**Product**
A small wheeled educational robot that learners screw together, program and extend.

**Who and why**
- Schools and clubs buy class sets, run them for years and pay for their own repairs.
- Learners need to see how drive, sensing and control fit together.

**Functions**
- Drive and steer indoors, measure distance ahead, sense its own motion, and give sound and coloured light.
- Program by radio or USB type B.

**Must fit**
- Add-on boards of the Uno layout: 68.6 x 53.3 mm, headers at 2.54 mm.
- Classroom plug-in cords: 4P4C (RJ9), carrying ground, data, clock and 5 V.
- Learners' own add-ons, fixed with M3 screws.
- Storage compartments of 150 x 140 x 110 mm, with cords plugged in.

**Targets**
- Mass up to 450 g with battery.
- Add-ons of 100 g.
- Unloaded speed 0.2 to 0.3 m/s.
- Crosses the edge of a 1.5 mm practice mat.
- Withstands a 50 N hand leaning on top, and 23 N at the front when it hits a wall at full speed.
- Wheels stop within 1 s if the program hangs.

**Power**
- 9 V nominal supply, rechargeable, no lithium cells in class.
- 45 minutes of lesson use per charge.
- A ten-year-old changes the battery without tools and cannot seat it reversed.

**Repair**
- Any board, motor or tyre changed at school within 30 minutes, with a screwdriver and small spanners.

**Volume and cost**
- 2,000 robots a year.
- Factory cost up to 70 euros, including packing.

**Maker**
An educational-equipment firm with moulding presses, sheet and laser work, printing, machining, woodwork and electronics assembly. It has regular suppliers of castings, turned parts, rubber, circuit boards, motors and hardware.

## Design

**What the brief asks of the structure**

With 100 g of add-ons the robot weighs about 0.46 kg, or 4.5 N. Rolling resistance at 5% of that is 0.23 N. Reaching 0.27 m/s in 0.2 s takes 0.62 N. Together that is about 0.009 N m per wheel on a 43 mm tyre. The heavy cases are the 50 N hand and the 23 N wall knock.

**Decisions**

1. **Two decks.** On a single plate the boards and battery need about 9,800 mm² edge to edge. Wheel notches and a 41 x 52 mm field for add-ons bring that to 13,500 mm², before any plug or cord. Two decks of 105 x 90 mm hold the same on 9,450 mm² of floor, which leaves the compartment's margin to the plugs, cords and switch lever. The field lies at the front of the upper deck.

2. **Two driven wheels and two ball casters.** Four driven wheels would double the motors and scrub in every turn, against the cost aim. A single rear caster saves one part, but a hand leaning 15 mm ahead of the axle would tip the robot. So there is a caster 39.5 mm ahead of the axle and another behind it.

3. **Small gearmotors, bought.** The N20 type is 12 x 10 mm in section. The larger yellow hobby gearmotor, about 22 mm high, would need 25 mm pillars under the controller instead of 15. That brings the robot to 110 mm, with nothing left of the height limit, and adds about 40 g. The 100:1 gearbox gives 120 rpm, so the speed is π x 0.043 x 2 = 0.27 m/s. A 50:1 box would give 0.54 m/s, which is too fast. Steady torque is 0.025 N m against the 0.009 needed. Stall torque is 0.085 N m, or 4 N at the tyre, so the tyres slip first.

4. **Wheel size follows from the caster.** The stock caster stands 14.1 mm high. Adding 0.8 mm lift, 1.6 mm board and half the motor's height, 5 mm, gives an axle at 21.5 mm and a 43 mm tyre. The lift keeps weight on the tyres. When the robot leans on one ball, the cup's outer edge is still 2.05 mm above the floor.

5. **Separate hub and tyre.** A school can replace a worn tyre alone. The hub is ABS and presses onto the 3 mm D shaft. The tyre is hollow natural rubber, stretched over the hub's collar. A bought wheel would fit the same shaft; whether our two moulds pay at 4,000 wheels a year is not costed.

6. **The lower deck is the motor board.** One 1.6 mm FR4 board carries the motors, casters, posts and drive circuit, which saves a chassis plate. The price is that a broken deck costs a populated board.

7. **The upper deck is a bare FR4 board.** It comes from the same supplier without tooling. It has 48 M3 holes, of which 34 stay free, some of them under the modules. Under 50 N at mid-span the moment beside the battery slots is 25 N x 35 mm = 875 N mm. The remaining 56.9 mm of width gives 36 MPa, low for FR4 (about 350).

8. **A plug-in jack board.** The controller's edges are taken up by its Uno socket strips, so there is no room there for jacks 18 mm deep. A second board of the same outline plugs in 15 mm above and carries ten jacks.

9. **Deck gap of 60.5 mm.** Each corner has two stock 30 mm brass posts and a washer. With 30 + 20 mm posts, the motion module under the upper deck would face its plug straight into the jack board's front jack, with no room for the cord.

10. **One 6F22 NiMH block.** Six AA cells would bring the robot to about 477 g, over the limit. Six AAA cells would hold more charge, but loose cells can be put in reversed. The block's two unlike snaps seat only one way. A transistor on the motor board guards against a reversed touch or miswired lead.

11. **Distance sensor on two slotted angles.** Clear PET, 8 x 3 mm, is cut by laser and bent, with no mould. The knock acts 24.5 mm above the module's screws. Each bracket takes 11.5 x 24.5 = 282 N mm on a slotted section of 7.05 mm³, which is 40 MPa. PET yields at about 50 MPa. At 2 mm thick the stress would be 90 MPa.

12. **Power and stopping.** Battery current passes a fuse and toggle on the switch board, then the motor board. A watchdog there puts the motor bridges to sleep about 0.5 s after the last clock pulse on its cord. A driving program must therefore use the bus more often than that.

**Cords and wires**

- Five flat 4P4C cords: jack board to sound, distance and motion modules and to the motor board, then motor board to light module.
- Six power wires: battery to switch, switch to motor board, motor board to jack board, a pair each.
- A two-wire lead from each motor to a keyed socket beside the controller.

**Making, at 2,000 robots a year**

- Nine FR4 boards: drilled and routed. Eight are etched and populated; the upper deck stays bare.
- Hubs: injection moulded, with draft and a 1.6 mm face.
- Tyres: pressed in two tread halves round a loose core, so the rubber must stretch off it.
- Sensor brackets: laser-cut strip with one hot bend of 3 mm inside radius.
- Bought: gearmotors, clamps, casters, battery and holder, posts, spacers, connectors, screws.

**Assembly**

1. Populate and test the boards. On the jack board, solder and inspect the long headers before jacks cover their joints.
2. Finish the upper deck on the bench: battery holder, brackets, switch, modules and posts.
3. Clamp the motors to the lower deck, plug in their leads, and press on the wheels.
4. Screw on the casters and wire the black terminals.
5. Fit the pillars, controller and jack board, then the lower cords.
6. Stand the upper deck on the lower one and fit four nuts from below.
7. Plug in the remaining cords and the switch, and snap in the battery.

For service, the wheels and the sound, light and distance modules come off from outside. The motion module and the jack board are reached by parting the decks. A motor lies partly under the controller, so laying its new leads may also mean parting the decks and lifting the controller.

**Check against the brief**

- Size: met, 131 x 122 x 100 mm over lever, plugs and cords, in 150 x 140 x 110.
- Mass: met by estimate at 360 g of 450; to be weighed.
- Speed: met, 0.27 m/s in 0.2 to 0.3.
- Add-ons of 100 g on M3 screws: met, with 34 free holes and 1 N on a deck that bears 50.
- 1.5 mm mat edge: to be tested. The cup clears it with 2.05 mm, but with one ball up on the mat and the other on the floor the tyres keep contact by only 0.8 - 1.5/2 = 0.05 mm. Tyre squash uses that up: a 44 mm tyre, leaving 0.55 mm, must be drawn.
- 50 N hand: the upper deck holds. The sound and light boards, screwed only at the front, would bend under a hand on their jacks and need a rest there. The gearmotors are to be tested, since each wheel may load its thin overhung shaft with about 17 N: over 1,000 MPa in the 1 mm journal drawn inside the gearbox. The hollow tyres must flatten at far less, until both casters share the load; their stiffness must be worked out.
- 23 N knock: to be tested; 40 MPa leaves little margin. If they bend, 4 mm sheet gives 23 MPa.
- Stop within 1 s: to be tested; 0.5 s intended. A hung loop that still clocks the bus escapes, so the watchdog must heed only drive commands.
- 9 V nominal supply: missed slightly, since the 9 V-size NiMH block gives 8.4 V nominal. Question to the buyer: will 8.4 V do, given that seven NiMH cells make 8.4 V, eight make 9.6 V and no number makes 9 V? Rechargeable without lithium: met.
- 45 minutes: to be tested. The block's 0.27 Ah allows 0.36 A on average. The robot's own draw must be worked out before release.
- Battery polarity: met by the unlike snaps. Change by a ten-year-old: to be tested; too stiff a pull calls for a ribbon.
- 4P4C cords and USB type B: met.
- Functions: two driven wheels steer and a sounder is drawn; the sensors, lamps and radio module are not in the model yet and must be added.
- Uno add-on boards: missed in part. One fits only in the jack board's place, which cuts off the plug-in modules, the control of the motors and the controller's battery feed. Before release a smaller jack board must hang under the upper deck, right of the motion module, with leads to the controller for bus and battery, so that an add-on can take the present one's place. Its room among the cords is to be checked, and the model still lacks this board. The controller's two rear screw holes are 0.5 and 0.7 mm off the Uno places, to clear screw heads.
- Repair in 30 minutes: to be tested, with the motor board as the longest job, since everything else must come off it. The battery holder has cross-recessed countersunk M3 x 8 screws, since hex-socket ones would add a 2 mm key to the brief's tools when the upper deck is changed.
- Cost: not costed; to be summed against 70 euros with packing. Bought drives and casters, the combined motor board, the bare upper deck and the bent brackets serve it.

**Known weak spots**

- The toggle lever stands 14.7 mm outside the left tyre and will take side knocks; it needs a guard.
- At the foot of a ramp steeper than about 2.3° (2 x atan(0.8/39.5)) both casters touch and the tyres lose their load. The 44 mm tyre makes that 3.8°.
- Pushing against a wall with good grip can ask about 0.04 N m of each motor, above its steady rating. The motor board must cut long stalls.

design.py (build123d, millimetres) builds the pieces and their assembly, and ends with product, the parts list, where each made piece names the folder of its shop programs. Its other words: bodies: what moves as one, the first standing still; joins: how the copies of a body hold; joints: a tree, each at 0 in the pose drawn; holds_by: the pair that keeps a setting, or hand, or load; stops: copies that meet at the end of a range; couples: gears, screws, belts and cables; rolls: how it runs on the floor; cables: drawn only; order: each copy with the way it comes from, and how far; show: about six seconds of the product at work; slack: loose by nature, but captive; along: threaded on before the wire is fixed; yearly: how many are made in a year; spec: the ratings, loads, sizes and flows of such a product; drives: what moves each axis; tools: tool points with their payload; unit: two parts of one bought reducer or screw. Part 1 of 3:

FILE: design.py
"""Two-deck educational robot: two driven wheels, two ball casters, a controller stack and four plug-in modules.

x runs to the robot's right, y forward, z up; the origin lies on the floor under the middle of the axle.
"""
import math

from build123d import *


UP = (Align.CENTER, Align.CENTER, Align.MIN)
DOWN = (Align.CENTER, Align.CENTER, Align.MAX)
BEHIND = (Align.CENTER, Align.MIN, Align.MIN)  # stands on z = 0 and runs back from y = 0
SIDES = (-1, 1)
DRAFT = 1  # degrees, on mouldings
SLOPE = math.tan(math.radians(DRAFT))

# ---------------------------------------------------------------- fasteners
M3_HOLE, M25_HOLE, M2_HOLE = 3.2, 2.7, 2.4
WASHER_D, WASHER_T = 6, 0.5  # ISO 7092 M3
CAPTIVE_WASHER_D = 7  # the spring washer on each hidden M3 nut, pressed flat
POST_AF, POST_L, POST_STUD, POST_TAPPED = 4.7, 30, 6, 7
SPACER_D, SPACER_L = 8, 5  # on the screws of the modules and the switch
PILLAR_AF, PILLAR_L, PILLAR_HEAD = 5.5, 15, (5.5, 2.4)  # M3, under the controller; the nylon screws' head

# ---------------------------------------------------------------- gearmotor, N20 with a 100:1 gearbox
MOTOR_W, MOTOR_H = 12, 10
GEARBOX_L, PLATE_T, MID_PLATE_AT = 9, 0.8, 5.4
CAN_L, CAN_WALL, END_CAP_L = 13.5, 0.6, 1.5
SHAFT_D, SHAFT_FLAT, SHAFT_L, SHAFT_SHOULDER = 3, 2.5, 9.3, 1.6
ROTOR_SHAFT_D, ARMATURE_D = 1, 7.8
GEAR_D, PINION_D, IDLER_AT = 5.5, 1.74, (3, 2.1)  # four stages of 3.16:1, as pitch circles without teeth
TAG_AT, TAG_L = 4, 2.5
GEAR_RATIO = 100
MOTOR_X = 36.3  # the gearbox's front, from the middle of the robot

# ---------------------------------------------------------------- wheels
TYRE_D, TYRE_W, WHEEL_X = 43, 18, 49
TYRE_SHOULDER, TYRE_MOUTH_D = 2.5, 29.5
TYRE_ROOM_D, TYRE_ROOM_W = 36.4, 12.4
GROOVES, GROOVE_W, GROOVE_DEEP, GROOVE_SWING, GROOVE_WAVE, GROOVE_END_D = 18, 2.7, 1.5, 1.8, 24, 38
TREAD_RIB_W, TREAD_RIB_SUNK, TYRE_TURN = 1, 0.6, 19
HUB_D, HUB_W, HUB_WALL = 27.4, 13, 1.6
COLLAR_D, COLLAR_W = 29.6, 9  # between the tyre's beads
BOSS_D, SPOKES, SPOKE_T, SPOKE_H = 6.4, 6, 1.1, 8
SLIT_W, SLIT_L = 1, 5.6
HUB_GRIP, TYRE_STRETCH = 0.2, 0.8  # interference on the diameter: of the hub's crush ribs, and of the tyre's beads
BORE_PLAY, CRUSH_RIB_R, CRUSH_RIB_L = 0.04, 0.3, 5  # the wheel goes on with about 30 N
WHEEL_TURN = 12
AXLE_Z = TYRE_D / 2
HUB_FACE_X = WHEEL_X + HUB_W / 2
BOSS_L = HUB_FACE_X - MOTOR_X - SHAFT_SHOULDER
SEAT_FROM = HUB_FACE_X - MOTOR_X - SHAFT_L  # the bore grips from the shaft's tip inward

# ---------------------------------------------------------------- decks
BOARD_T = 1.6
DECK_W, DECK_L, DECK_CORNER = 105, 90, 7
NOTCH_L, NOTCH_X, ROUTER_R = 53, 37.5, 1
POST_X, POST_Y = 43, 30
RING_D, SMALL_RING_D = 6.5, 5
LOWER_TOP = AXLE_Z - MOTOR_H / 2
LOWER_Z = LOWER_TOP - BOARD_T
UPPER_Z = LOWER_TOP + WASHER_T + 2 * POST_L
UPPER_TOP = UPPER_Z + BOARD_T
POSTS = [(i * POST_X, j * POST_Y) for i in SIDES for j in SIDES]
END_ROW_Y = 39.5  # casters and spare holes at both ends
SIDE_ROW_X = 47.5
HOLE_SPAN = 16  # between the two screws of a module, a caster, the brackets and the holder
SLOT_FROM, SLOT_TO = -42.5, -19  # the battery holder's slots
TIE_SLOT_AT, TIE_SLOT_L, TIE_SLOT_W = (26, 22), 10, 3  # spare slots for leads

# ---------------------------------------------------------------- motor clamp, the stock N20 bracket with M2 screws 18 apart
CLAMP_WALL, CLAMP_L, CLAMP_LIP, CLAMP_PLAY = 2, 13, 1.2, 0.1
# The feet seat on the deck, so the screws (0.05 N m) bend nothing. Four crush ribs under the roof press the gearbox's end plates down with about 100 N.
CLAMP_CRUSH, CLAMP_RIB_AT, CLAMP_RIB_L = 0.15, 4.8, 2.5
CLAMP_GRIP, CLAMP_GRIP_L = 0.1, 5  # four more on the walls take up the side play
CLAMP_ROOF = MOTOR_H - CLAMP_CRUSH + CRUSH_RIB_R
CLAMP_SCREWS, CLAMP_EAR_D, CLAMP_EAR_H, CLAMP_EAR_AT = 18, 7.4, 5, 5
CLAMP_NUT_AF, CLAMP_NUT_H, CLAMP_KEY = 4.1, 1.6, 1.1  # the pocket takes the hexagon of an ISO 10511 M2 lock nut

# ---------------------------------------------------------------- ball casters, the stock N20 size
BALL_D, BALL_PLAY, CUP_MOUTH_D = 12, 0.2, 10.4
BALL_LIFT = 0.8  # off the floor when level, so that the tyres keep their load at an edge or a ramp's foot
BALL_OUT = 2.2  # the loaded ball stands so far out of its cup, which passes over a mat's edge of 2
ROLLER_D, ROLLER_AT, ROLLER_TURN, ROLLER_SEAT_D = 2.5, 6, 45, 2.9  # support balls, one behind each window
CUP_D, CUP_EDGE_R = 16, 0.6
CUP_Z = BALL_LIFT + BALL_OUT
CASTER_EAR_D, CASTER_EAR_Z, CASTER_PILOT_D, CASTER_PILOT_L = 5.2, 5.2, 1.6, 6.5
WINDOW_W, WINDOW_Z, LID_T = 2.1, 7.5, 2.4
BALL_Z = BALL_D / 2 + BALL_LIFT
ROLLER_Z = BALL_Z + math.sqrt(((BALL_D + ROLLER_D) / 2 + 0.02) ** 2 - ROLLER_AT ** 2)
LID_Z = LOWER_Z - LID_T
ROLLERS = [(ROLLER_AT * math.cos(math.radians(a)), ROLLER_AT * math.sin(math.radians(a))) for a in range(ROLLER_TURN, 360, 90)]
# Under load each support ball leans on the two edges of its window.
ROLLER_SEAT_AT = ROLLER_AT + (math.sqrt(ROLLER_D ** 2 - WINDOW_W ** 2) - math.sqrt(ROLLER_SEAT_D ** 2 - WINDOW_W ** 2)) / 2

# ---------------------------------------------------------------- battery (IEC 6F22) and its stock holder
BATTERY_W, BATTERY_T, BATTERY_CASE, BATTERY_R = 26.5, 17.5, 46.2, 2.8
BATTERY_CAP, BATTERY_JACKET, BATTERY_SEAM = 1.8, 0.4, 0.3  # the end cap stands out of the jacket
SNAP_PITCH, SNAP_H, STUD_D, STUD_NECK_D, STUD_HEAD_H, SOCKET_D = 12.7, 2.3, 5.8, 5.2, 1.2, 8.4
HOLDER_L, HOLDER_W, HOLDER_H, HOLDER_Y = 53, 30.5, 20, -23
HOLDER_BASE, HOLDER_WALL, HOLDER_END, HOLDER_CORNER, GUSSET_L = 3.5, 1.5, 1.8, 1.5, 30
HOLDER_BOSS_D, HOLDER_SINK_D, HOLDER_SUNK = 9, 6.8, 0.5  # for a countersunk M3 screw, its head below the battery's bed
CONTACT_T, CONTACT_RISE, CONTACT_TAG_W, RIVET_D = 0.4, 1.7, 2.6, 2
LEAD_NOTCH_W, RED_NOTCH_Y, BLACK_NOTCH_X = 4, 5, -19
SNAP_Z = HOLDER_BASE + BATTERY_T / 2
WALL_FOOT_X = HOLDER_END + (SNAP_Z - HOLDER_BASE) * SLOPE / 2 - HOLDER_L / 2  # the end wall's inner face
CONTACT_X = HOLDER_END - HOLDER_L / 2

# ---------------------------------------------------------------- sensor brackets
# The two take the knock when the robot drives into a wall, and the plug of the jack behind them passes between them.
BRACKET_W, BRACKET_T, BRACKET_R = 8, 3, 3  # clear sheet, bent hot
BRACKET_DROP, BRACKET_REACH, BRACKET_Y, BRACKET_SCREW_Y = 44, 14.5, 47, 37.5
BRACKET_SLOTS, BRACKET_PITCH, BRACKET_SLOT_L, BRACKET_SLOT_W, BRACKET_FIRST, BRACKET_CORNER = 4, 10, 6, 3.3, 5.5, 3
BRACKET_SLOT_YS = [BRACKET_FIRST + k * BRACKET_PITCH - BRACKET_DROP for k in range(BRACKET_SLOTS)]
BRACKET_HOLE_Z = BRACKET_Y - BRACKET_SCREW_Y

# ---------------------------------------------------------------- connectors: each stands on z = 0 with its mouth to -y; pins are (x, y, drill)
PITCH, PIN, PIN_GRIP, TAIL = 2.54, 0.64, 0.02, 3
JACK_W, JACK_L, JACK_H, JACK_DEEP = 11, 18, 11.5, 12.5  # 4P4C (RJ9)
PLUG_W, PLUG_H, PLUG_Z, PLUG_OUT = 7.7, 6.6, 3.05, 3
LATCH_W, LATCH_SHOULDER_W, LATCH_LIP, LATCH_LIP_Z = 3.2, 6, 1.2, 2.2
JACK_STANDOFF, JACK_FEET, JACK_FLOOR = 0.7, (1, 6), 0.5  # between its front and rear foot it clears the joints that lie under it
JACK_PINS = [((k - 1.5) * 1.27, 13.5 + k % 2 * PITCH, 0.9) for k in range(4)]
JACK_PEGS = [(i * 3.7, 6, 2.5) for i in SIDES]
TERMINAL_PITCH, TERMINAL_W, WIRE_Z = 5, 10, 3.3
BLACK_TERMINAL, BLUE_TERMINAL = (9.5, 12.5), (7.6, 10)  # depth, height
TERMINAL_PIN_Y, CAGE_TOP, TERMINAL_SCREW_L = 4, 6.7, 3.5
PROBE_D, PROBE_Y, DOVETAIL, DOVETAIL_Y = 1.4, 7.4, (0.5, 1.6, 7.8), 7.6  # the black terminal's test holes, and the groove in its side
TERMINAL_PINS = [(i * TERMINAL_PITCH / 2, TERMINAL_PIN_Y, 1.3) for i in SIDES]
FERRULE_D, FERRULE_L, FERRULE_COLLAR_D, FERRULE_COLLAR_L = 1.4, 6, 3.3, 6
POWER_PITCH, POWER_W, POWER_L, POWER_H = 3.81, 16, 9.2, 7.3  # pluggable four-pole terminal
POWER_DEEP, POWER_WALL, POWER_FLOOR, POWER_PLAY = 6.5, 0.8, 1, 0.05  # the header's mouth
POWER_WINDOW_Y, POWER_WINDOW_Z, POWER_WINDOW_H = 2.9, 3.1, 1.1  # the plug latches in a window in each end wall
POWER_BARB, POWER_BARB_L = 0.4, 2.5
POWER_GAP, POWER_PLUG_W, POWER_PLUG_L, POWER_PLUG_TOP, POWER_PLUG_DROP = 0.4, 15.6, 8.1, 8.2, 0.5
POWER_SLOPE, POWER_SLOPE_Z, POWER_SEAM_Y, POWER_SEAM = 17, 3, 6, 0.25  # the plug's back slopes above the wires; the seam of its cover
POWER_WIRE_Z, POWER_ENTRY = 1.6, (2.6, 5, 2.4)
POWER_SCREW_D, POWER_SCREW_H, POWER_SCREW_Y, POWER_SCREW_Z = 2.8, 1.6, 3.2, 5.5
POWER_PINS = [((k - 1.5) * POWER_PITCH, 8, 1.2) for k in range(4)]
MOTOR_SOCKET = (6, 4.5, 6)  # JST PH, two poles
MOTOR_SOCKET_PINS = [(i, 0, 0.8) for i in SIDES]
USB_W, USB_L, USB_H = 12, 16, 10.8  # USB type B
USB_SEAM_Y, USB_WINDOW, USB_WINDOW_Y, USB_WINDOW_ZS, USB_SPRING_ZS = 12.8, 1.5, 10.5, (3.2, 8), (2.9, 7.2)
USB_PINS = [(1.25, 14.9, 0.9), (-1.25, 14.9, 0.9), (-1.25, 12.9, 0.9), (1.25, 12.9, 0.9), (-6, 10.2, 2.3), (6, 10.2, 2.3)]
BARREL_W, BARREL_L, BARREL_H, BARREL_AXIS = 9, 14.5, 11, 6.5  # DC-005, for a 5.5 x 2.1 plug
BARREL_PINS, BARREL_TAB = [(0, 13.7, 2.6), (0, 7.7, 2.6), (4.7, 10.7, 2.6)], (2.4, 0.4)
BUTTON = (6, 3.5, 3.5)
BUTTON_PINS = [(i * 3.25, 0, 1) for i in SIDES]
STRIP_W, STRIP_H, FORK, FORK_Z = 2.5, 8.5, (PIN, 1.6, 1.5), 1
STRIP_DEEP = STRIP_H - FORK_Z - FORK[2]  # a pin bottoms on its contact's root: that seats the jack board, with its tails 1.2 clear of the USB shell
CLIPPED_TAIL = 0.5  # what stands out of the board under a jack
JUMPER_H = 6
TOGGLE_W, TOGGLE_L, TOGGLE_H, TOGGLE_AXIS = 12.7, 9.4, 7.2, 4
TOGGLE_WING_T, TOGGLE_WING_L = 0.3, 3
BUSH_D, BUSH_L, LEVER_PIVOT, LEVER_L, LEVER_TIP_D, LEVER_THROW = 6.1, 7, 5.3, 12.5, 2.9, 12.5
TOGGLE_PINS = [(k * 4.7, 12.7, 1.5) for k in (-1, 0, 1)] + [(i * PITCH, 0, 1.2) for i in SIDES]
SOUNDER_W, SOUNDER_H, SOUNDER_CORNER, SOUNDER_HOLE_D, SOUNDER_TAB_H = 13, 10.3, 3, 2.4, 3.5


def seat(x, y, turn=0):
    """A part's place on the upper face of its board."""
    return Location((x, y, BOARD_T), (0, 0, turn))


def row_pins(count, rows=1):
    return [((k - (count - 1) / 2) * PITCH, (r - (rows - 1) / 2) * PITCH, 1) for k in range(count) for r in range(rows)]


def holes_of(seats, pins):
    """(x, y, drill) on the board for the pins of parts at those seats."""
    return [(*tuple((place * Pos(x, y)).position)[:2], drill) for place in seats for x, y, drill in pins]


def both_sides(points):
    return sorted({(i * x, y) for x, y in points for i in SIDES})


# ---------------------------------------------------------------- controller and jack board: Arduino Uno outline, holes and headers
UNO_W, UNO_L, UNO_REAR = 53.34, 68.58, -36.7
CONTROLLER_Z = LOWER_TOP + PILLAR_L
JACK_BOARD_Z = CONTROLLER_Z + 15


def uno(along, across):
    """A point of the Uno layout, measured from the corner at the barrel socket."""
    return UNO_W / 2 - across, UNO_REAR + along


UNO_REAR_HOLES = 14.7  # the rear pair stands in line, so that an M3 head clears the barrel socket and the green strip
UNO_HOLES = [uno(UNO_REAR_HOLES, 2.54), uno(UNO_REAR_HOLES, 50.8), uno(66.04, 7.62), uno(66.04, 35.56)]
ANTENNA_FROM, ANTENNA_ACROSS, ANTENNA_W = 62, 21.4, 20
UNO_NOSE = [uno(66.04, 0), uno(66.04, 2.54), uno(UNO_L, 5.08), uno(UNO_L, 37.85), uno(66.04, 40.39), uno(66.04, 51.82), uno(64.52, UNO_W)]
UNO_OUTLINE = [uno(0, UNO_W), uno(0, 0), *UNO_NOSE]
STRIPS = {"Green": (10, uno(30.23, 50.8)), "Yellow": (8, uno(54.61, 50.8)), "Red": (8, uno(36.83, 2.54)), "Blue": (6, uno(57.15, 2.54))}
STRIP_SEATS = {colour: seat(*at, 90) for colour, (_, at) in STRIPS.items()}
STACK_SEATS = {colour: Location((*at, 0), (0, 0, 90)) * Rot(180, 0, 0) for colour, (_, at) in STRIPS.items()}
USB_SEAT, BARREL_SEAT = seat(*uno(-6.3, 38.1)), seat(*uno(-2.8, 7.62))
CONTROLLER_BUTTONS = [seat(*uno(5.1, 51), 90), seat(*uno(8.6, 46.8), 90), seat(*uno(4.8, 14.6), 90)]
PORT_SEAT = seat(*uno(54.3, 6.8), 90)
JACK_PITCH, FIRST_JACK_Y = 11.5, 20.75
LEFT_JACKS = [seat(-UNO_W / 2, FIRST_JACK_Y - k * JACK_PITCH, -90) for k in range(5)]
RIGHT_JACKS = [seat(UNO_W / 2, FIRST_JACK_Y - k * JACK_PITCH, 90) for k in range(4)]
STACK_JACKS = [*LEFT_JACKS, *RIGHT_JACKS, seat(0, UNO_REAR + UNO_L, 180)]
BLUE_TERMINALS = [seat(10 + k * (TERMINAL_W + 0.1), UNO_REAR + 0.3) for k in range(2)]
STACK_BUTTONS = [seat(-19.5, -34), seat(-9, -34)]
SELECT_SEATS = [seat(2.9 - k * 3, -32, 90) for k in range(2)]
JUMPER_LINK = SELECT_SEATS[0] * Pos(PITCH / 2, 0, STRIP_W)
BUS_SEAT = seat(16.2, -24)

# ---------------------------------------------------------------- motor board
DECK_JACK_X, DECK_TERMINAL_AT = 27.6, (-25.5, 42)
DECK_JACKS = [seat(DECK_JACK_X, -DECK_L / 2), seat(DECK_JACK_X, DECK_L / 2, 180)]
DECK_TERMINALS = [seat(DECK_TERMINAL_AT[0], -DECK_TERMINAL_AT[1]), seat(*DECK_TERMINAL_AT, 180)]
MOTOR_SOCKETS = [seat(i * 32.5, 17.5) for i in SIDES]  # beside the controller, where a finger reaches them
JUMPER_SEAT = seat(-29, 28)
CASTER_SCREWS = [(i * HOLE_SPAN / 2, j * END_ROW_Y) for j in SIDES for i in SIDES]
CLAMP_HOLES = [(i * (MOTOR_X - CLAMP_EAR_AT), j * CLAMP_SCREWS / 2) for i in SIDES for j in SIDES]
LOWER_SPARES = [(x, j * END_ROW_Y) for x in (-34.5, -18, 18) for j in SIDES]

# ---------------------------------------------------------------- modules: the jack's edge is y = 0
MODULE_W, MODULE_L, DISTANCE_L, MODULE_MARGIN = 22, 43, 36, 3
MODULE_X, DISTANCE_Z = 31.5, 71.5
MOTION_Y = 9  # it hangs under the top deck
MODULE_JACK = seat(0, -0.5)
MODULE_HEADER, LIGHT_JUMPER, SOUNDER_SEAT = seat(0, 20.8), seat(7.5, 21.5, 90), seat(0.8, 29.4)
SWITCH_W, SWITCH_L, SWITCH_CORNER, SWITCH_X, SWITCH_SPAN = 26, 35, 2, -56, 20
SWITCH_HOLES = [(i * SWITCH_SPAN / 2, -SIDE_ROW_X - SWITCH_X) for i in SIDES]
SWITCH_SPARES = both_sides([(9, 2.9)])
TEST_HOLES, TEST_HOLE_D = [(-9, 19.7 + k * PITCH) for k in range(4)], 0.7  # the bus again, along the distance module's edge
TOGGLE_SEAT, POWER_SEAT = seat(0, 1.8), seat(-13.6, 24.5, -90)


def module_holes(length):
    """The pair beside the jack, then the pair at the far end."""
    return [(i * HOLE_SPAN / 2, y) for y in (MODULE_MARGIN, length - MODULE_MARGIN) for i in SIDES]


# ---------------------------------------------------------------- the top deck's holes
FRONT_ROW_Y = MODULE_L - MODULE_MARGIN
UPPER_HOLES = POSTS + both_sides(
    [(SIDE_ROW_X, y) for y in (-SWITCH_SPAN, -9.5, 0, 9.5, SWITCH_SPAN)]
    + [(38.3, -8), (38.3, 8), (35.5, -31), (35.5, 31)]
    + [(26, y) for y in (-15.5, -5, 5.5, 21.5)]
    + [(x, -END_ROW_Y) for x in (0, 18, 34.5)]
    + [(x, FRONT_ROW_Y) for x in (0, HOLE_SPAN, MODULE_X - HOLE_SPAN / 2, MODULE_X + HOLE_SPAN / 2)]
    + [(HOLE_SPAN / 2, y) for y in (-5, MOTION_Y - MODULE_MARGIN, BRACKET_SCREW_Y)])
UPPER_SMALL_HOLES = both_sides([(0, 7), (0, 27), (31.5, 41.8)])

# ---------------------------------------------------------------- holes for the pins of each board's connectors
PIN_HOLES = {
    "motor": holes_of(DECK_JACKS, JACK_PINS + JACK_PEGS) + holes_of(DECK_TERMINALS, TERMINAL_PINS)
    + holes_of(MOTOR_SOCKETS, MOTOR_SOCKET_PINS) + holes_of([JUMPER_SEAT], row_pins(2)),
    "controller": [h for colour, (count, _) in STRIPS.items() for h in holes_of([STRIP_SEATS[colour]], row_pins(count))]
    + holes_of([USB_SEAT], USB_PINS) + holes_of([BARREL_SEAT], BARREL_PINS)
    + holes_of(CONTROLLER_BUTTONS, BUTTON_PINS) + holes_of([PORT_SEAT], row_pins(4, 2)),
    "jack": [h for colour, (count, _) in STRIPS.items() for h in holes_of([STACK_SEATS[colour]], row_pins(count))]
    + holes_of(STACK_JACKS, JACK_PINS + JACK_PEGS) + holes_of(BLUE_TERMINALS, TERMINAL_PINS)
    + holes_of(STACK_BUTTONS, BUTTON_PINS) + holes_of(SELECT_SEATS, row_pins(3)) + holes_of([BUS_SEAT], row_pins(4)),
    "module": holes_of([MODULE_JACK], JACK_PINS + JACK_PEGS),
    "switch": holes_of([TOGGLE_SEAT], TOGGLE_PINS) + holes_of([POWER_SEAT], POWER_PINS),
}


# ================================================================ circuit boards

def drill(holes):
    """Takes round holes (x, y, diameter) out of the sketch being drawn."""
    for d in sorted({h[2] for h in holes}):
        with Locations(*[h[:2] for h in holes if h[2] == d]):
            Circle(d / 2, mode=Mode.SUBTRACT)


def sized(points, d):
    return [(x, y, d) for x, y in points]


def make_motor_board():
    with BuildPart() as board:
        with BuildSketch() as plan:
            Rectangle(DECK_W, DECK_L)
            chamfer(plan.vertices(), DECK_CORNER)
            with Locations(*[(i * DECK_W / 2, 0) for i in SIDES]):  # wheel notches
                RectangleRounded(DECK_W - 2 * NOTCH_X, NOTCH_L, ROUTER_R, mode=Mode.SUBTRACT)
            with Locations(*both_sides([TIE_SLOT_AT])):
                SlotOverall(TIE_SLOT_L, TIE_SLOT_W, mode=Mode.SUBTRACT)
            drill(sized(POSTS + LOWER_SPARES + UNO_HOLES, M3_HOLE) + sized(CASTER_SCREWS + CLAMP_HOLES, M2_HOLE))
            drill(PIN_HOLES["motor"])
        extrude(amount=BOARD_T)
    return board.part


def make_top_deck():
    with BuildPart() as deck:
        with BuildSketch() as plan:
            Rectangle(DECK_W, DECK_L)
            chamfer(plan.vertices(), DECK_CORNER)
            with Locations(*both_sides([(HOLE_SPAN / 2, (SLOT_FROM + SLOT_TO) / 2)])):
                SlotOverall(SLOT_TO - SLOT_FROM, M3_HOLE, rotation=90, mode=Mode.SUBTRACT)
            drill(sized(UPPER_HOLES, M3_HOLE) + sized(UPPER_SMALL_HOLES, M25_HOLE))
        extrude(amount=BOARD_T)
    return deck.part


def make_controller():
    with BuildPart() as board:
        with BuildSketch():
            Polygon(*UNO_OUTLINE, align=None)
            with Locations(uno(UNO_L, ANTENNA_ACROSS)):  # the radio module's antenna lies under this notch
                RectangleRounded(ANTENNA_W, 2 * (UNO_L - ANTENNA_FROM), ROUTER_R, mode=Mode.SUBTRACT)
            drill(sized(UNO_HOLES, M3_HOLE) + PIN_HOLES["controller"])
        extrude(amount=BOARD_T)
    return board.part


def make_jack_board():
    with BuildPart() as board:
        with BuildSketch():
            Polygon(*UNO_OUTLINE, align=None)
            drill(PIN_HOLES["jack"])
        extrude(amount=BOARD_T)
    return board.part


def module_board(length, more_holes=()):
    with BuildPart() as board:
        with BuildSketch():
            Rectangle(MODULE_W, length, align=(Align.CENTER, Align.MIN))
            drill(sized(module_holes(length), M3_HOLE) + PIN_HOLES["module"] + list(more_holes))
        extrude(amount=BOARD_T)
    return board.part


def make_sound_board():
    return module_board(MODULE_L, holes_of([MODULE_HEADER], row_pins(4)))


def make_light_board():
    return module_board(MODULE_L, holes_of([MODULE_HEADER], row_pins(4)) + holes_of([LIGHT_JUMPER], row_pins(2)))


def make_distance_board():
    return module_board(DISTANCE_L, sized(TEST_HOLES, TEST_HOLE_D))


def make_motion_board():
    return module_board(MODULE_L)


def make_switch_board():
    with BuildPart() as board:
        with BuildSketch():
            RectangleRounded(SWITCH_W, SWITCH_L, SWITCH_CORNER, align=(Align.CENTER, Align.MIN))
            drill(sized(SWITCH_HOLES, M3_HOLE) + sized(SWITCH_SPARES, M2_HOLE) + PIN_HOLES["switch"])
        extrude(amount=BOARD_T)
    return board.part


# ================================================================ wheels, clamps, casters, holder and brackets

def make_hub():
    """Its outer face is z = 0; the open, spoked side looks at the motor."""
    r, inner, middle = HUB_D / 2, HUB_D / 2 - HUB_WALL, HUB_W / 2
    collar_edge, rim_edge = COLLAR_D / 2 - COLLAR_W / 2 * SLOPE, r - (HUB_W - COLLAR_W) / 2 * SLOPE
    flat, rib = SHAFT_FLAT - SHAFT_D / 2 + BORE_PLAY / 2, CRUSH_RIB_R - HUB_GRIP / 2
    with BuildPart() as hub:
        with BuildSketch(Plane.XZ) as section:
            Polygon((0, 0), (r - 0.4, 0), (rim_edge, 0.4), (r, middle - COLLAR_W / 2), (collar_edge, middle - COLLAR_W / 2), (COLLAR_D / 2, middle),
                    (collar_edge, middle + COLLAR_W / 2), (r, middle + COLLAR_W / 2), (rim_edge, HUB_W - 0.4), (r - 0.4, HUB_W),
                    (inner + (HUB_W - HUB_WALL) * SLOPE, HUB_W), (inner, HUB_WALL), (BOSS_D / 2, HUB_WALL),
                    (BOSS_D / 2 - (BOSS_L - HUB_WALL) * SLOPE, BOSS_L), (0, BOSS_L), align=None)
            fillet(section.vertices().sort_by_distance((inner, HUB_WALL))[0], HUB_WALL / 2)
        revolve(axis=Axis.Z)
        with BuildSketch(Plane.XY.offset(HUB_WALL)):
            with PolarLocations((BOSS_D / 2 + r) / 2 - 0.8, SPOKES, start_angle=180 / SPOKES):
                Rectangle(r - BOSS_D / 2, SPOKE_T)
        extrude(amount=SPOKE_H, taper=DRAFT / 2)
        with BuildSketch(Plane.XY.offset(SEAT_FROM)) as bore:  # D bore for the 3 mm shaft
            Circle((SHAFT_D + BORE_PLAY) / 2)
            with Locations((0, flat)):
                Rectangle(SHAFT_D, SHAFT_D, align=(Align.CENTER, Align.MIN), mode=Mode.SUBTRACT)
        extrude(amount=BOSS_L - SEAT_FROM, mode=Mode.SUBTRACT)
        extrude(bore.sketch, amount=-SEAT_FROM, taper=-DRAFT / 2, mode=Mode.SUBTRACT)
        chamfer(hub.faces().sort_by(Axis.Z)[-1].inner_wires()[0].edges(), 0.3)
        with BuildSketch(Plane.XY.offset(SEAT_FROM)):  # three crush ribs, one of them on the flat, that fade toward the mouth
            with Locations((0, SHAFT_FLAT - SHAFT_D / 2 + rib)):
                Circle(CRUSH_RIB_R)
            with PolarLocations(SHAFT_D / 2 + rib, 2, start_angle=210, angular_range=240):
                Circle(CRUSH_RIB_R)
        extrude(amount=CRUSH_RIB_L, taper=DRAFT)
        with Locations((0, flat, 0)):  # slit through the face, in line with the flat
            Box(SLIT_L, SLIT_W, HUB_WALL, align=(Align.MIN, Align.MAX, Align.MIN), mode=Mode.SUBTRACT)
    return hub.part


def tread_groove():
    """One wavy groove: across the crown, down over both shoulders, and bridged by the thin middle rib."""
    r, half = TYRE_D / 2, TYRE_W / 2
    wave = [(GROOVE_SWING * math.sin(2 * math.pi * z / GROOVE_WAVE), z) for z in (k * (half + 1) / 4 for k in range(-4, 5))]
    with BuildPart() as groove:
        with BuildSketch(Plane.YZ.offset(GROOVE_END_D / 2 - 1)):
            with BuildLine():
                a, b = (Spline(*[(y + i * GROOVE_W / 2, z) for y, z in wave]) for i in SIDES)
                Line(a @ 0, b @ 0)
                Line(a @ 1, b @ 1)
            make_face()
        extrude(amount=r - GROOVE_END_D / 2 + 2)
        with BuildSketch(Plane.XZ):  # the carcass that the groove leaves
            floor, end = r - GROOVE_DEEP, GROOVE_END_D / 2
            Polygon((0, -half - 2), (end, -half - 2), (end, -half + 0.6), (floor, -half + TYRE_SHOULDER), (floor, half - TYRE_SHOULDER),
                    (end, half - 0.6), (end, half + 2), (0, half + 2), align=None)
            Rectangle(r - TREAD_RIB_SUNK, TREAD_RIB_W, align=(Align.MIN, Align.CENTER))
        revolve(axis=Axis.Z, mode=Mode.SUBTRACT)
    return groove.part


def make_tyre():
    """A hollow shell about z, whose two beads sit on the hub either side of its collar."""
    r, half, bore, room = TYRE_D / 2, TYRE_W / 2, (HUB_D - TYRE_STRETCH) / 2, TYRE_ROOM_D / 2
    side = [(r, half), (TYRE_MOUTH_D / 2, half), (bore, HUB_W / 2), (bore, COLLAR_W / 2), (COLLAR_D / 2, COLLAR_W / 2),
            (COLLAR_D / 2 + 1, TYRE_ROOM_W / 2), (room - 1, TYRE_ROOM_W / 2), (room, TYRE_ROOM_W / 2 - 1)]
    groove = tread_groove()
    with BuildPart() as tyre:
        with BuildSketch(Plane.XZ) as section:
            Polygon(*side, *[(x, -z) for x, z in reversed(side)], align=None)
            fillet(section.vertices().group_by(Axis.X)[-1], TYRE_SHOULDER)
        revolve(axis=Axis.Z)
        with PolarLocations(0, GROOVES):
            add(groove, mode=Mode.SUBTRACT)
    return tyre.part


def make_motor_clamp():
    """A saddle over the gearbox: the deck is z = 0, the gearbox's front x = 0, and the shaft points to +x."""
    inner, top = MOTOR_W / 2 + CLAMP_PLAY, CLAMP_ROOF + CLAMP_WALL
    back, foot = CLAMP_LIP - CLAMP_L, MOTOR_W / 2 + CLAMP_PLAY + MOTOR_H * SLOPE
    ears = [(-CLAMP_EAR_AT, i * CLAMP_SCREWS / 2) for i in SIDES]
    with BuildPart() as clamp:
        with BuildSketch():
            with Locations((back, 0)):
                Rectangle(CLAMP_L + 0.2, 2 * (inner + CLAMP_WALL), align=(Align.MIN, Align.CENTER))
        extrude(amount=top, taper=DRAFT)
        chamfer(clamp.faces().sort_by(Axis.Z)[-1].edges().filter_by(Axis.X), CLAMP_WALL / 2)
        with BuildSketch():
            with Locations((-CLAMP_EAR_AT, 0)):
                SlotCenterToCenter(CLAMP_SCREWS, CLAMP_EAR_D, rotation=90)
        extrude(amount=CLAMP_EAR_H, taper=DRAFT)
        fillet(clamp.edges().filter_by(Axis.X).filter_by_position(Axis.Z, CLAMP_EAR_H - 0.1, CLAMP_EAR_H + 0.1), CLAMP_WALL / 3)
        with BuildSketch():  # room for the gearbox, closed in front by the lip
            with Locations((CLAMP_PLAY + MOTOR_H * SLOPE, 0)):
                Rectangle(GEARBOX_L + 2 * (CLAMP_PLAY + MOTOR_H * SLOPE), 2 * foot, align=(Align.MAX, Align.CENTER))
        extrude(amount=CLAMP_ROOF, taper=DRAFT, mode=Mode.SUBTRACT)
        fillet(clamp.edges().filter_by(Axis.X).filter_by_position(Axis.Z, CLAMP_ROOF - 0.1, CLAMP_ROOF + 0.1), CLAMP_WALL / 4)
        for start in (CLAMP_PLAY - CLAMP_RIB_L, -GEARBOX_L - CLAMP_PLAY):  # crush ribs over the front and the rear plate
            with BuildSketch(Plane.YZ.offset(start)):
                with Locations(*[(i * CLAMP_RIB_AT, CLAMP_ROOF) for i in SIDES]):
                    Circle(CRUSH_RIB_R)
            extrude(amount=CLAMP_RIB_L)
        with Locations(*[(x, i * (MOTOR_W / 2 + CRUSH_RIB_R - CLAMP_GRIP), CLAMP_ROOF) for x in (-PLATE_T / 2, PLATE_T / 2 - GEARBOX_L) for i in SIDES]):
            Cone(CRUSH_RIB_R / 2, CRUSH_RIB_R, CLAMP_GRIP_L, align=DOWN)
        with BuildSketch(Plane.YZ.offset(back - 1)):  # room for the can; its corners key behind the gearbox's rear plate
            key = inner - CLAMP_KEY
            side = [(foot, 0), (inner + 0.05, MOTOR_H - 3.5), (key + 0.2, MOTOR_H - 1.2), (key - CLAMP_KEY, CLAMP_ROOF)]
            Polygon(*side, *[(-y, z) for y, z in reversed(side)], align=None)
        extrude(amount=-back - GEARBOX_L + 2, mode=Mode.SUBTRACT)
        with BuildSketch(Plane.YZ.offset(-1)):  # the shaft's bush passes through the lip
            Polygon((-2.6, 0), (2.6, 0), (2.2, MOTOR_H / 2), (-2.2, MOTOR_H / 2), align=None)
            with Locations((0, MOTOR_H / 2)):
                Circle(2.2)
        extrude(amount=CLAMP_LIP + 2, mode=Mode.SUBTRACT)
        with BuildSketch(Plane.XY.offset(CLAMP_EAR_H - CLAMP_NUT_H)):  # pockets for M2 nuts
            with Locations(*ears):
                RegularPolygon(CLAMP_NUT_AF / 2, 6, major_radius=False)
        extrude(amount=top, taper=-DRAFT / 2, mode=Mode.SUBTRACT)
        with Locations(*ears):
            Cylinder(M2_HOLE / 2, CLAMP_EAR_H, align=UP, mode=Mode.SUBTRACT)
    return clamp.part


def make_caster_cup():
    """In place above the floor, about the ball's upright axis."""
    room, ears = BALL_D / 2 + BALL_PLAY, [(i * HOLE_SPAN / 2, 0) for i in SIDES]
    with BuildPart() as cup:
        with BuildSketch(Plane.XY.offset(LID_Z)):
            Circle(CUP_D / 2)
        extrude(amount=CUP_Z - LID_Z, taper=DRAFT)
        fillet(cup.edges().group_by(Axis.Z)[0], CUP_EDGE_R)
        with BuildSketch(Plane.XY.offset(LID_Z)):
            with Locations(*ears):
                Circle(CASTER_EAR_D / 2)
        extrude(amount=CASTER_EAR_Z - LID_Z, taper=DRAFT)
        with BuildSketch(Plane.XZ):  # a bowl whose mouth is smaller than the ball
            with BuildLine():
                rim = (CUP_MOUTH_D / 2, BALL_Z - math.sqrt(room ** 2 - (CUP_MOUTH_D / 2) ** 2))
                Polyline((room, BALL_Z), (room + (LID_Z - BALL_Z) * SLOPE, LID_Z), (0, LID_Z), (0, CUP_Z), (CUP_MOUTH_D / 2, CUP_Z), rim)
                RadiusArc(rim, (room, BALL_Z), -room)
            make_face()
        revolve(axis=Axis.Z, mode=Mode.SUBTRACT)
        with BuildSketch(Plane.XY.offset(WINDOW_Z)):  # seats of the four support balls, open to the side
            with PolarLocations(ROLLER_SEAT_AT, len(ROLLERS), start_angle=ROLLER_TURN):
                Circle(ROLLER_SEAT_D / 2)
                Rectangle(CUP_D / 2, WINDOW_W)
        extrude(amount=LID_Z - WINDOW_Z, taper=-DRAFT / 2, mode=Mode.SUBTRACT)
        with Locations(*[(x, y, LID_Z) for x, y in ears]):
            Cylinder(CASTER_PILOT_D / 2, CASTER_PILOT_L, align=DOWN, mode=Mode.SUBTRACT)
            Cone(CASTER_PILOT_D / 2, CASTER_PILOT_D / 2 + 0.3, 0.3, align=DOWN, mode=Mode.SUBTRACT)
    return cup.part


def make_caster_lid():
    """Its four pegs enter the seats in the cup and bear on the support balls; a dish clears the large ball."""
    ears = [(i * HOLE_SPAN / 2, 0) for i in SIDES]
    with BuildPart() as lid:
        with BuildSketch(Plane.XY.offset(LID_Z)):
            Circle(CUP_D / 2)
            with Locations(*ears):
                Circle(CASTER_EAR_D / 2)
                Circle(M2_HOLE / 2, mode=Mode.SUBTRACT)
        extrude(amount=LID_T)
        with BuildSketch(Plane.XY.offset(LID_Z)):
            with PolarLocations(ROLLER_SEAT_AT, len(ROLLERS), start_angle=ROLLER_TURN):
                Circle(ROLLER_D / 2)
        extrude(amount=ROLLER_Z + ROLLER_D / 2 - LID_Z)
        chamfer(lid.edges().group_by(Axis.Z)[0], 0.2)
        with Locations((0, 0, BALL_Z)):
            Sphere(BALL_D / 2 + BALL_PLAY, mode=Mode.SUBTRACT)
    return lid.part


def make_battery_holder():
    """The end wall, with the two snaps, stands at -x."""
    x0, half, room = -HOLDER_L / 2, HOLDER_W / 2, HOLDER_BASE - HOLDER_WALL
    screws, snaps = [(i * HOLE_SPAN / 2, 0) for i in SIDES], [i * SNAP_PITCH / 2 for i in SIDES]
    lean = SLOPE / 2
    with BuildPart() as holder:
        with BuildSketch(Plane.XZ):  # base, end wall and gussets, seen from the side
            Polygon((x0, 0), (-x0, 0), (-x0 - HOLDER_BASE * lean, HOLDER_BASE), (x0 + GUSSET_L, HOLDER_BASE), (x0 + HOLDER_END, HOLDER_H), (x0, HOLDER_H), align=None)
        extrude(amount=half, both=True)
        with BuildSketch(Plane.YZ):
            Trapezoid(HOLDER_W, HOLDER_H, 90 - DRAFT / 2, align=(Align.CENTER, Align.MIN))
        extrude(amount=HOLDER_L, both=True, mode=Mode.INTERSECT)
        corners = holder.faces().sort_by(Axis.X)[0].edges().sort_by(Axis.Y)
        fillet([corners[0], corners[-1]], HOLDER_CORNER)
        with BuildSketch(Plane.XY.offset(HOLDER_BASE)):  # the battery's bed
            with Locations((WALL_FOOT_X, 0)):
                Rectangle(HOLDER_L, HOLDER_W - 2 * HOLDER_WALL, align=(Align.MIN, Align.CENTER))
        extrude(amount=HOLDER_H, taper=-DRAFT / 2, mode=Mode.SUBTRACT)
        roots = holder.edges().filter_by_position(Axis.X, WALL_FOOT_X - 0.2, WALL_FOOT_X + 0.1).filter_by_position(Axis.Z, HOLDER_BASE - 0.1, HOLDER_H - 1)
        fillet(roots.filter_by(Axis.Y) + [e for e in roots if e.center().Z > HOLDER_BASE + 1], HOLDER_WALL / 3)
        with BuildSketch():  # cored from below, round the screw bosses
            RectangleRounded(HOLDER_L - 2 * HOLDER_END, HOLDER_W - 2 * HOLDER_WALL, 1)
            with Locations(*screws):
                Circle(HOLDER_BOSS_D / 2, mode=Mode.SUBTRACT)
            with Locations((x0, RED_NOTCH_Y), (BLACK_NOTCH_X, -half)):  # the leads leave here
                Rectangle(LEAD_NOTCH_W + 1, LEAD_NOTCH_W + 1)
        extrude(amount=room, mode=Mode.SUBTRACT)
        with Locations(*[(WALL_FOOT_X, y, room) for y in snaps]):  # the contacts' tags pass the floor
            Box(CONTACT_RISE + 1, CONTACT_TAG_W + 1, 2 * HOLDER_WALL, align=(Align.MIN, Align.CENTER, Align.MIN), mode=Mode.SUBTRACT)
        with Locations(*[(x, y, HOLDER_BASE - HOLDER_SUNK) for x, y in screws]):
            CounterSinkHole(M3_HOLE / 2, HOLDER_SINK_D / 2, counter_sink_angle=90)
            Cylinder(HOLDER_SINK_D / 2, HOLDER_SUNK, align=UP, mode=Mode.SUBTRACT)
        with BuildSketch(Plane.YZ.offset(x0)):
            with Locations(*[(y, SNAP_Z) for y in snaps]):
                Circle(RIVET_D / 2 + 0.05)
        extrude(amount=HOLDER_END + 0.5, mode=Mode.SUBTRACT)
    return holder.part


def make_sensor_bracket():
    """A slotted angle. The upright leg's front is z = 0 and the face against the deck y = 0; the leg runs to -y, the foot to +z."""
    inside = (BRACKET_T, -BRACKET_T)
    with BuildPart() as bracket:
        with BuildSketch(Plane.ZY) as section:
            Polygon((0, 0), (0, -BRACKET_DROP), (BRACKET_T, -BRACKET_DROP), inside, (BRACKET_REACH, -BRACKET_T), (BRACKET_REACH, 0), align=None)
            fillet(section.vertices().sort_by_distance((0, 0))[0], BRACKET_R + BRACKET_T)
            fillet(section.vertices().sort_by_distance(inside)[0], BRACKET_R)
        extrude(amount=BRACKET_W / 2, both=True)
        fillet(bracket.edges().filter_by(Axis.Z).group_by(Axis.Y)[0] + bracket.edges().filter_by(Axis.Y).group_by(Axis.Z)[-1], BRACKET_CORNER)
        with BuildSketch():
            with Locations(*[(0, y) for y in BRACKET_SLOT_YS]):
                SlotOverall(BRACKET_SLOT_L, BRACKET_SLOT_W, rotation=90)
        extrude(amount=BRACKET_T + BRACKET_R, mode=Mode.SUBTRACT)
        with Locations(Plane.ZX * Pos(BRACKET_HOLE_Z, 0)):
            Hole(BRACKET_SLOT_W / 2, BRACKET_T)
    return bracket.part


# ================================================================ gearmotor: the gearbox's front is z = 0, the shaft points to +z

CAN_END = -GEARBOX_L - CAN_L


def can_outline(inset=0):
    with BuildSketch() as outline:
        Circle(MOTOR_W / 2 - inset)
        Rectangle(MOTOR_W + 1, MOTOR_H - 2 * inset, mode=Mode.INTERSECT)
    return outline.sketch


def make_motor_can():
    outside, inside = can_outline(), can_outline(CAN_WALL)
    with BuildPart() as can:
        extrude(Pos(0, 0, CAN_END) * outside, amount=CAN_L)
        extrude(Pos(0, 0, CAN_END) * inside, amount=CAN_L - CAN_WALL, mode=Mode.SUBTRACT)
        with Locations((0, 0, -GEARBOX_L)):
            Cylinder(2, 1.6, align=DOWN)  # sintered bush
            Cylinder(ROTOR_SHAFT_D / 2 + 0.02, 1.6, align=DOWN, mode=Mode.SUBTRACT)
    return can.part


def make_motor_magnets():
    inside = can_outline(CAN_WALL)
    with BuildPart() as magnets:
        with BuildSketch(Plane.XY.offset(CAN_END + 2.5)):
            add(inside)
            Circle(ARMATURE_D / 2 + 0.25, mode=Mode.SUBTRACT)
            Rectangle(MOTOR_W / 2, MOTOR_H, mode=Mode.SUBTRACT)
        extrude(amount=CAN_L - 4.5)
    return magnets.part


def make_motor_end_cap():
    outside = can_outline()
    with BuildPart() as cap:
        extrude(Pos(0, 0, CAN_END) * outside, amount=-END_CAP_L)
        with Locations((0, 0, CAN_END - END_CAP_L)):
            Cylinder(2.5, 1.2, align=DOWN)  # rear bearing
        with Locations((0, 0, CAN_END)):
            Cylinder(ROTOR_SHAFT_D / 2 + 0.02, END_CAP_L + 0.5, align=DOWN, mode=Mode.SUBTRACT)
    return cap.part


def make_motor_tags():
    with BuildPart() as tags:
        with Locations(*[(i * TAG_AT, 0, CAN_END - END_CAP_L) for i in SIDES]):
            Box(0.4, 1.6, TAG_L, align=DOWN)
    return tags.part


def make_motor_rotor():
    tail = CAN_END - END_CAP_L - 0.45
    with BuildPart() as rotor:
        with BuildSketch(Plane.XY.offset(CAN_END + 3)):  # three wound poles
            Circle(ARMATURE_D / 2)
            with PolarLocations(ARMATURE_D / 2, 3):
                Rectangle(ARMATURE_D / 2, 1, mode=Mode.SUBTRACT)
        extrude(amount=CAN_L - 5.5)
        with Locations((0, 0, CAN_END + 0.3)):
            Cylinder(1.2, 2.7, align=UP)  # commutator
        with Locations((0, 0, tail)):
            Cylinder(ROTOR_SHAFT_D / 2, -GEARBOX_L - tail + 0.1, align=UP)
        with Locations((0, 0, -GEARBOX_L + 0.05)):
            Cylinder(PINION_D / 2, 2.3, align=UP)
    return rotor.part


def make_gearbox_frame():
    with BuildPart() as frame:
        for front in (0, -MID_PLATE_AT, PLATE_T - GEARBOX_L):
            with BuildSketch(Plane.XY.offset(front)):
                RectangleRounded(MOTOR_W, MOTOR_H, 0.6)
            extrude(amount=-PLATE_T)
        with Locations(*[(i * (MOTOR_W / 2 - 1.3), -i * (MOTOR_H / 2 - 1.3)) for i in SIDES]):
            Cylinder(1.1, GEARBOX_L, align=DOWN)  # posts
        Cylinder(2, 0.7, align=UP)  # output bush
        Cylinder(SHAFT_D / 2 + 0.02, 2 * PLATE_T + 0.2, mode=Mode.SUBTRACT)
        with Locations((0, 0, -MID_PLATE_AT)):
            Cylinder(ROTOR_SHAFT_D / 2 + 0.02, PLATE_T, align=DOWN, mode=Mode.SUBTRACT)
            with Locations(IDLER_AT):
                Cylinder(PINION_D / 2 + 0.2, PLATE_T, align=DOWN, mode=Mode.SUBTRACT)
        with Locations((0, 0, -GEARBOX_L)):
            Cylinder(2, PLATE_T, align=UP, mode=Mode.SUBTRACT)
        with Locations(*[(i * 4.5, 0) for i in SIDES]):  # M1.6, 9 apart
            Cylinder(0.8, PLATE_T, align=DOWN, mode=Mode.SUBTRACT)
    return frame.part


def make_gearbox_idlers():
    """Three clusters of wheel and pinion, drawn to their pitch circles; the second is loose on the output shaft's journal."""
    x, y = IDLER_AT
    with BuildPart() as idlers:
        for at, wheel, pinion_to in (((x, y), -7.8, -4.3), ((0, 0), -5.2, -3), ((-x, -y), -3.9, -1)):
            with Locations((*at, wheel)):
                Cylinder(GEAR_D / 2, 0.8, align=UP)
                Cylinder(PINION_D / 2, pinion_to - wheel, align=UP)
        for at, back in (((x, y), PLATE_T - GEARBOX_L), ((-x, -y), -MID_PLATE_AT)):
            with Locations((*at, -PLATE_T)):
                Cylinder(ROTOR_SHAFT_D / 2, -PLATE_T - back, align=DOWN)
        Cylinder(ROTOR_SHAFT_D / 2 + 0.05, GEARBOX_L, align=DOWN, mode=Mode.SUBTRACT)
    return idlers.part


def make_output_shaft():
    with BuildPart() as shaft:
        with Locations((0, 0, -1)):
            Cylinder(SHAFT_D / 2, SHAFT_L + 1, align=UP)
        chamfer(shaft.edges().group_by(Axis.Z)[-1], 0.3)
        with Locations((0, 0, -PLATE_T - 0.05)):
            Cylinder(GEAR_D / 2, 1.6, align=DOWN)  # last wheel
            Cylinder(ROTOR_SHAFT_D / 2, MID_PLATE_AT - 0.1, align=DOWN)  # journal in the middle plate
        with Locations((0, SHAFT_FLAT - SHAFT_D / 2, SHAFT_SHOULDER)):
            Box(SHAFT_D, SHAFT_D, SHAFT_L, align=BEHIND, mode=Mode.SUBTRACT)
    return shaft.part


# ================================================================ battery and its snaps: each snap stands on z = 0

def stud_profile(foot):
    """The round snap: a neck, and a head with a lead-in."""
    neck, head, top = STUD_NECK_D / 2, STUD_D / 2, foot + SNAP_H
    return [(neck, foot), (neck, top - STUD_HEAD_H - 0.3), (head, top - STUD_HEAD_H), (head, top - 0.5), (neck - 0.1, top)]

def socket_profile(foot):
    """The split snap, from its rim inward: the lip closes behind a stud's head."""
    lip, room, top = STUD_NECK_D / 2, STUD_D / 2, foot + SNAP_H
    return [(SOCKET_D / 2 - 0.5, foot), (SOCKET_D / 2, top - 0.6), (SOCKET_D / 2 - 0.4, top), (room + 0.1, top), (lip, top - 0.4),
            (lip, top - SNAP_H + STUD_HEAD_H + 0.3), (room, top - SNAP_H + STUD_HEAD_H), (room, foot)]


def make_battery():
    with BuildPart() as battery:
        with BuildSketch(Plane.XY.offset(-BATTERY_CAP)):
            RectangleRounded(BATTERY_W, BATTERY_T, BATTERY_R)
        extrude(amount=BATTERY_CAP - BATTERY_CASE)
        with BuildSketch():
            RectangleRounded(BATTERY_W - 2 * BATTERY_JACKET, BATTERY_T - 2 * BATTERY_JACKET, BATTERY_R - BATTERY_JACKET)
        extrude(amount=-BATTERY_CAP)
        fillet(battery.edges().group_by(Axis.Z)[0] + battery.edges().group_by(Axis.Z)[-1], 0.8)
        with Locations((-BATTERY_W / 2, 0, -BATTERY_CAP)):  # the jacket's seam
            Box(BATTERY_SEAM, BATTERY_SEAM, BATTERY_CASE, align=DOWN, mode=Mode.SUBTRACT)
    return battery.part


def make_battery_terminals():
    with BuildPart() as terminals:
        for x, profile in ((SNAP_PITCH / 2, [(0, 0), *stud_profile(0), (0, SNAP_H)]), (-SNAP_PITCH / 2, socket_profile(0))):
            with BuildSketch(Plane.XZ):
                Polygon(*[(x + r, z) for r, z in profile], align=None)
            revolve(axis=Axis((x, 0, 0), (0, 0, 1)))
    return terminals.part


def holder_contact(profile):
    """A riveted cup with the snap on it, and a solder tag that runs down to -y."""
    with BuildPart() as contact:
        with BuildSketch(Plane.XZ):
            Polygon((RIVET_D / 2 + 0.05, 0), (profile[0][0], 0), *profile, (RIVET_D, profile[-1][1]), (RIVET_D, CONTACT_T), (RIVET_D / 2 + 0.05, CONTACT_T), align=None)
        revolve(axis=Axis.Z)
        with Locations((0, -RIVET_D, 0.1)):
            Box(CONTACT_TAG_W, SNAP_Z - RIVET_D - 0.6, CONTACT_T - 0.1, align=(Align.CENTER, Align.MAX, Align.MIN))
    return contact.part


def make_plus_contact():
    return holder_contact(socket_profile(CONTACT_RISE))


def make_minus_contact():
    return holder_contact(stud_profile(CONTACT_RISE))


def make_rivet():
    with BuildPart() as rivet:
        Cylinder(RIVET_D / 2, HOLDER_END + CONTACT_T, align=DOWN)
        for z, way in ((0, 1), (-HOLDER_END - CONTACT_T, -1)):
            with BuildSketch(Plane.XZ):
                with BuildLine():
                    Polyline((0, z + way * 1.2), (0, z), (1.75, z))
                    RadiusArc((1.75, z), (0, z + way * 1.2), -way * 1.88)
                make_face()
            revolve(axis=Axis.Z)
    return rivet.part


# ================================================================ connectors and board parts

def legs(pins, top=0, width=None, tail=TAIL):
    """Adds square solder pins to the part being built."""
    for x, y, hole in pins:
        with Locations((x, y, -tail)):
            Box(width or 0.62 * hole, width or 0.62 * hole, tail + top, align=UP)


def jack_wires():
    return [(k - 1.5) * 1.02 for k in range(4)]


def make_jack():
    with BuildPart() as jack:
        Box(JACK_W, JACK_L, JACK_H, align=BEHIND)
        chamfer(jack.edges().filter_by(Axis.Y).group_by(Axis.Z)[-1], 0.3)
        with Locations((0, 0, PLUG_Z - 0.05)):
            Box(PLUG_W + 0.1, JACK_DEEP, PLUG_H + 0.1, align=BEHIND, mode=Mode.SUBTRACT)
            Box(4.6, 2.5, JACK_H, align=BEHIND, mode=Mode.SUBTRACT)  # notch in the roof
        with Locations((0, JACK_FEET[0], 0)):
            Box(JACK_W, JACK_L - sum(JACK_FEET), JACK_STANDOFF, align=BEHIND, mode=Mode.SUBTRACT)
        with Locations((0, 0, JACK_STANDOFF + JACK_FLOOR)):  # the latch's way, and the room behind the lips that hold it
            Box(LATCH_W + 0.3, JACK_DEEP, PLUG_Z, align=BEHIND, mode=Mode.SUBTRACT)
            with Locations((0, LATCH_LIP, 0)):
                Box(LATCH_SHOULDER_W + 0.3, JACK_DEEP - LATCH_LIP, PLUG_Z, align=BEHIND, mode=Mode.SUBTRACT)
        with Locations((0, 0, LATCH_LIP_Z)):
            Box(LATCH_SHOULDER_W + 0.3, LATCH_LIP, 1, align=BEHIND, mode=Mode.SUBTRACT)
        for x in jack_wires():  # the contact wires lie in grooves over the roof and down the back
            with Locations((x, 2.5, JACK_H - 0.7)):
                Box(0.5, 2.5, 0.7, align=BEHIND, mode=Mode.SUBTRACT)
            with Locations((x, JACK_L - 1, 0)):
                Box(0.5, 1, JACK_H, align=BEHIND, mode=Mode.SUBTRACT)
        with Locations(*[(x, y, JACK_STANDOFF) for x, y, _ in JACK_PEGS]):
            Cylinder(JACK_PEGS[0][2] / 2 - 0.05, JACK_STANDOFF + BOARD_T - 0.1, align=DOWN)
    return jack.part


def make_jack_contacts():
    with BuildPart() as contacts:
        legs(JACK_PINS)
        with Locations(*[(x, 2.5, JACK_H - 0.7) for x in jack_wires()]):
            Box(0.45, 2.5, 0.45, align=BEHIND)
    return contacts.part


def make_modular_plug():
    """As it sits in a jack."""
    with BuildPart() as plug:
        with Locations((0, -PLUG_OUT, PLUG_Z)):
            Box(PLUG_W, JACK_DEEP + PLUG_OUT, PLUG_H, align=BEHIND)
        chamfer(plug.faces().sort_by(Axis.Y)[-1].edges().filter_by(Axis.Z), 0.4)
        with Locations((0, -PLUG_OUT, PLUG_Z + PLUG_H / 2)):  # the flat cable's entry
            Box(5.4, PLUG_OUT + 6, 2.8, align=(Align.CENTER, Align.MIN, Align.CENTER), mode=Mode.SUBTRACT)
        root, catch = JACK_DEEP - 2, LATCH_LIP + 0.05
        for width, outline in ((LATCH_SHOULDER_W, [(root + 1.5, PLUG_Z + 0.1), (root - 2, PLUG_Z + 0.1), (catch, LATCH_LIP_Z + 0.1), (catch, LATCH_LIP_Z - 0.5), (root, PLUG_Z - 0.6)]),
                               (LATCH_W, [(catch, LATCH_LIP_Z + 0.1), (-6, 1), (-6, 0.4), (catch, LATCH_LIP_Z - 0.5)])):
            with BuildSketch(Plane.YZ):
                Polygon(*outline, align=None)
            extrude(amount=width / 2, both=True)
    return plug.part


def terminal_housing(depth, height):
    """Two poles at 5.0 mm."""
    with BuildPart() as housing:
        with BuildSketch(Plane.YZ):
            Polygon((0, 0), (depth, 0), (depth, 7.2), (depth - 0.8, height), (1.4, height), (0, 7.2), align=None)
        extrude(amount=TERMINAL_W / 2, both=True)
        with Locations(*[(x, 0, 1) for x, _, _ in TERMINAL_PINS]):
            Box(3.4, TERMINAL_PIN_Y + 2.5, 5.8, align=BEHIND, mode=Mode.SUBTRACT)
            with Locations((0, TERMINAL_PIN_Y, 5)):
                Cylinder(1.9, height, align=UP, mode=Mode.SUBTRACT)
            with Locations((0, 0, -1)):  # the pin slides in through the sill
                Box(0.85, TERMINAL_PIN_Y + 0.85 / 2, 1, align=BEHIND, mode=Mode.SUBTRACT)
    return housing.part


def make_black_terminal():
    housing = terminal_housing(*BLACK_TERMINAL)
    with BuildPart() as terminal:
        add(housing)
        with Locations(*[(x, PROBE_Y, BLACK_TERMINAL[1]) for x, _, _ in TERMINAL_PINS]):
            Hole(PROBE_D / 2, BLACK_TERMINAL[1] - CAGE_TOP)
        with Locations((-TERMINAL_W / 2, DOVETAIL_Y, 0)):
            Box(*DOVETAIL, align=(Align.MIN, Align.CENTER, Align.MIN), mode=Mode.SUBTRACT)
    return terminal.part


def make_blue_terminal():
    return terminal_housing(*BLUE_TERMINAL)


def make_terminal_cages():
    """Each cage is tapped M2.5 for the screw that presses the ferrule to its floor."""
    with BuildPart() as cages:
        with Locations(*[(x, 0.6, 1) for x, _, _ in TERMINAL_PINS]):
            Box(3.3, TERMINAL_PIN_Y + 1.8, CAGE_TOP - 1, align=BEHIND)
        with Locations(*[(x, 0.6, WIRE_Z - FERRULE_D / 2) for x, _, _ in TERMINAL_PINS]):
            Box(2.6, TERMINAL_PIN_Y + 1.8, FERRULE_D + 0.5, align=BEHIND, mode=Mode.SUBTRACT)
        with Locations(*[(x, y, WIRE_Z) for x, y, _ in TERMINAL_PINS]):
            Cylinder(1.25, CAGE_TOP, align=UP, mode=Mode.SUBTRACT)
        legs(TERMINAL_PINS, top=1)
    return cages.part


def make_ferrule():
    """DIN 46228-4, 0.5 mm2: the sleeve runs along +y from the collar's shoulder."""
    with BuildPart() as ferrule:
        with BuildSketch():
            r, bore = FERRULE_COLLAR_D / 2, FERRULE_COLLAR_D / 2 - 0.4
            Polygon((0, FERRULE_L), (0, -1.5), (bore, -1.5), (bore, -FERRULE_COLLAR_L), (r, -FERRULE_COLLAR_L), (r, -0.8), (FERRULE_D / 2, 0.6), (FERRULE_D / 2, FERRULE_L), align=None)
        revolve(axis=Axis.Y)
    return ferrule.part
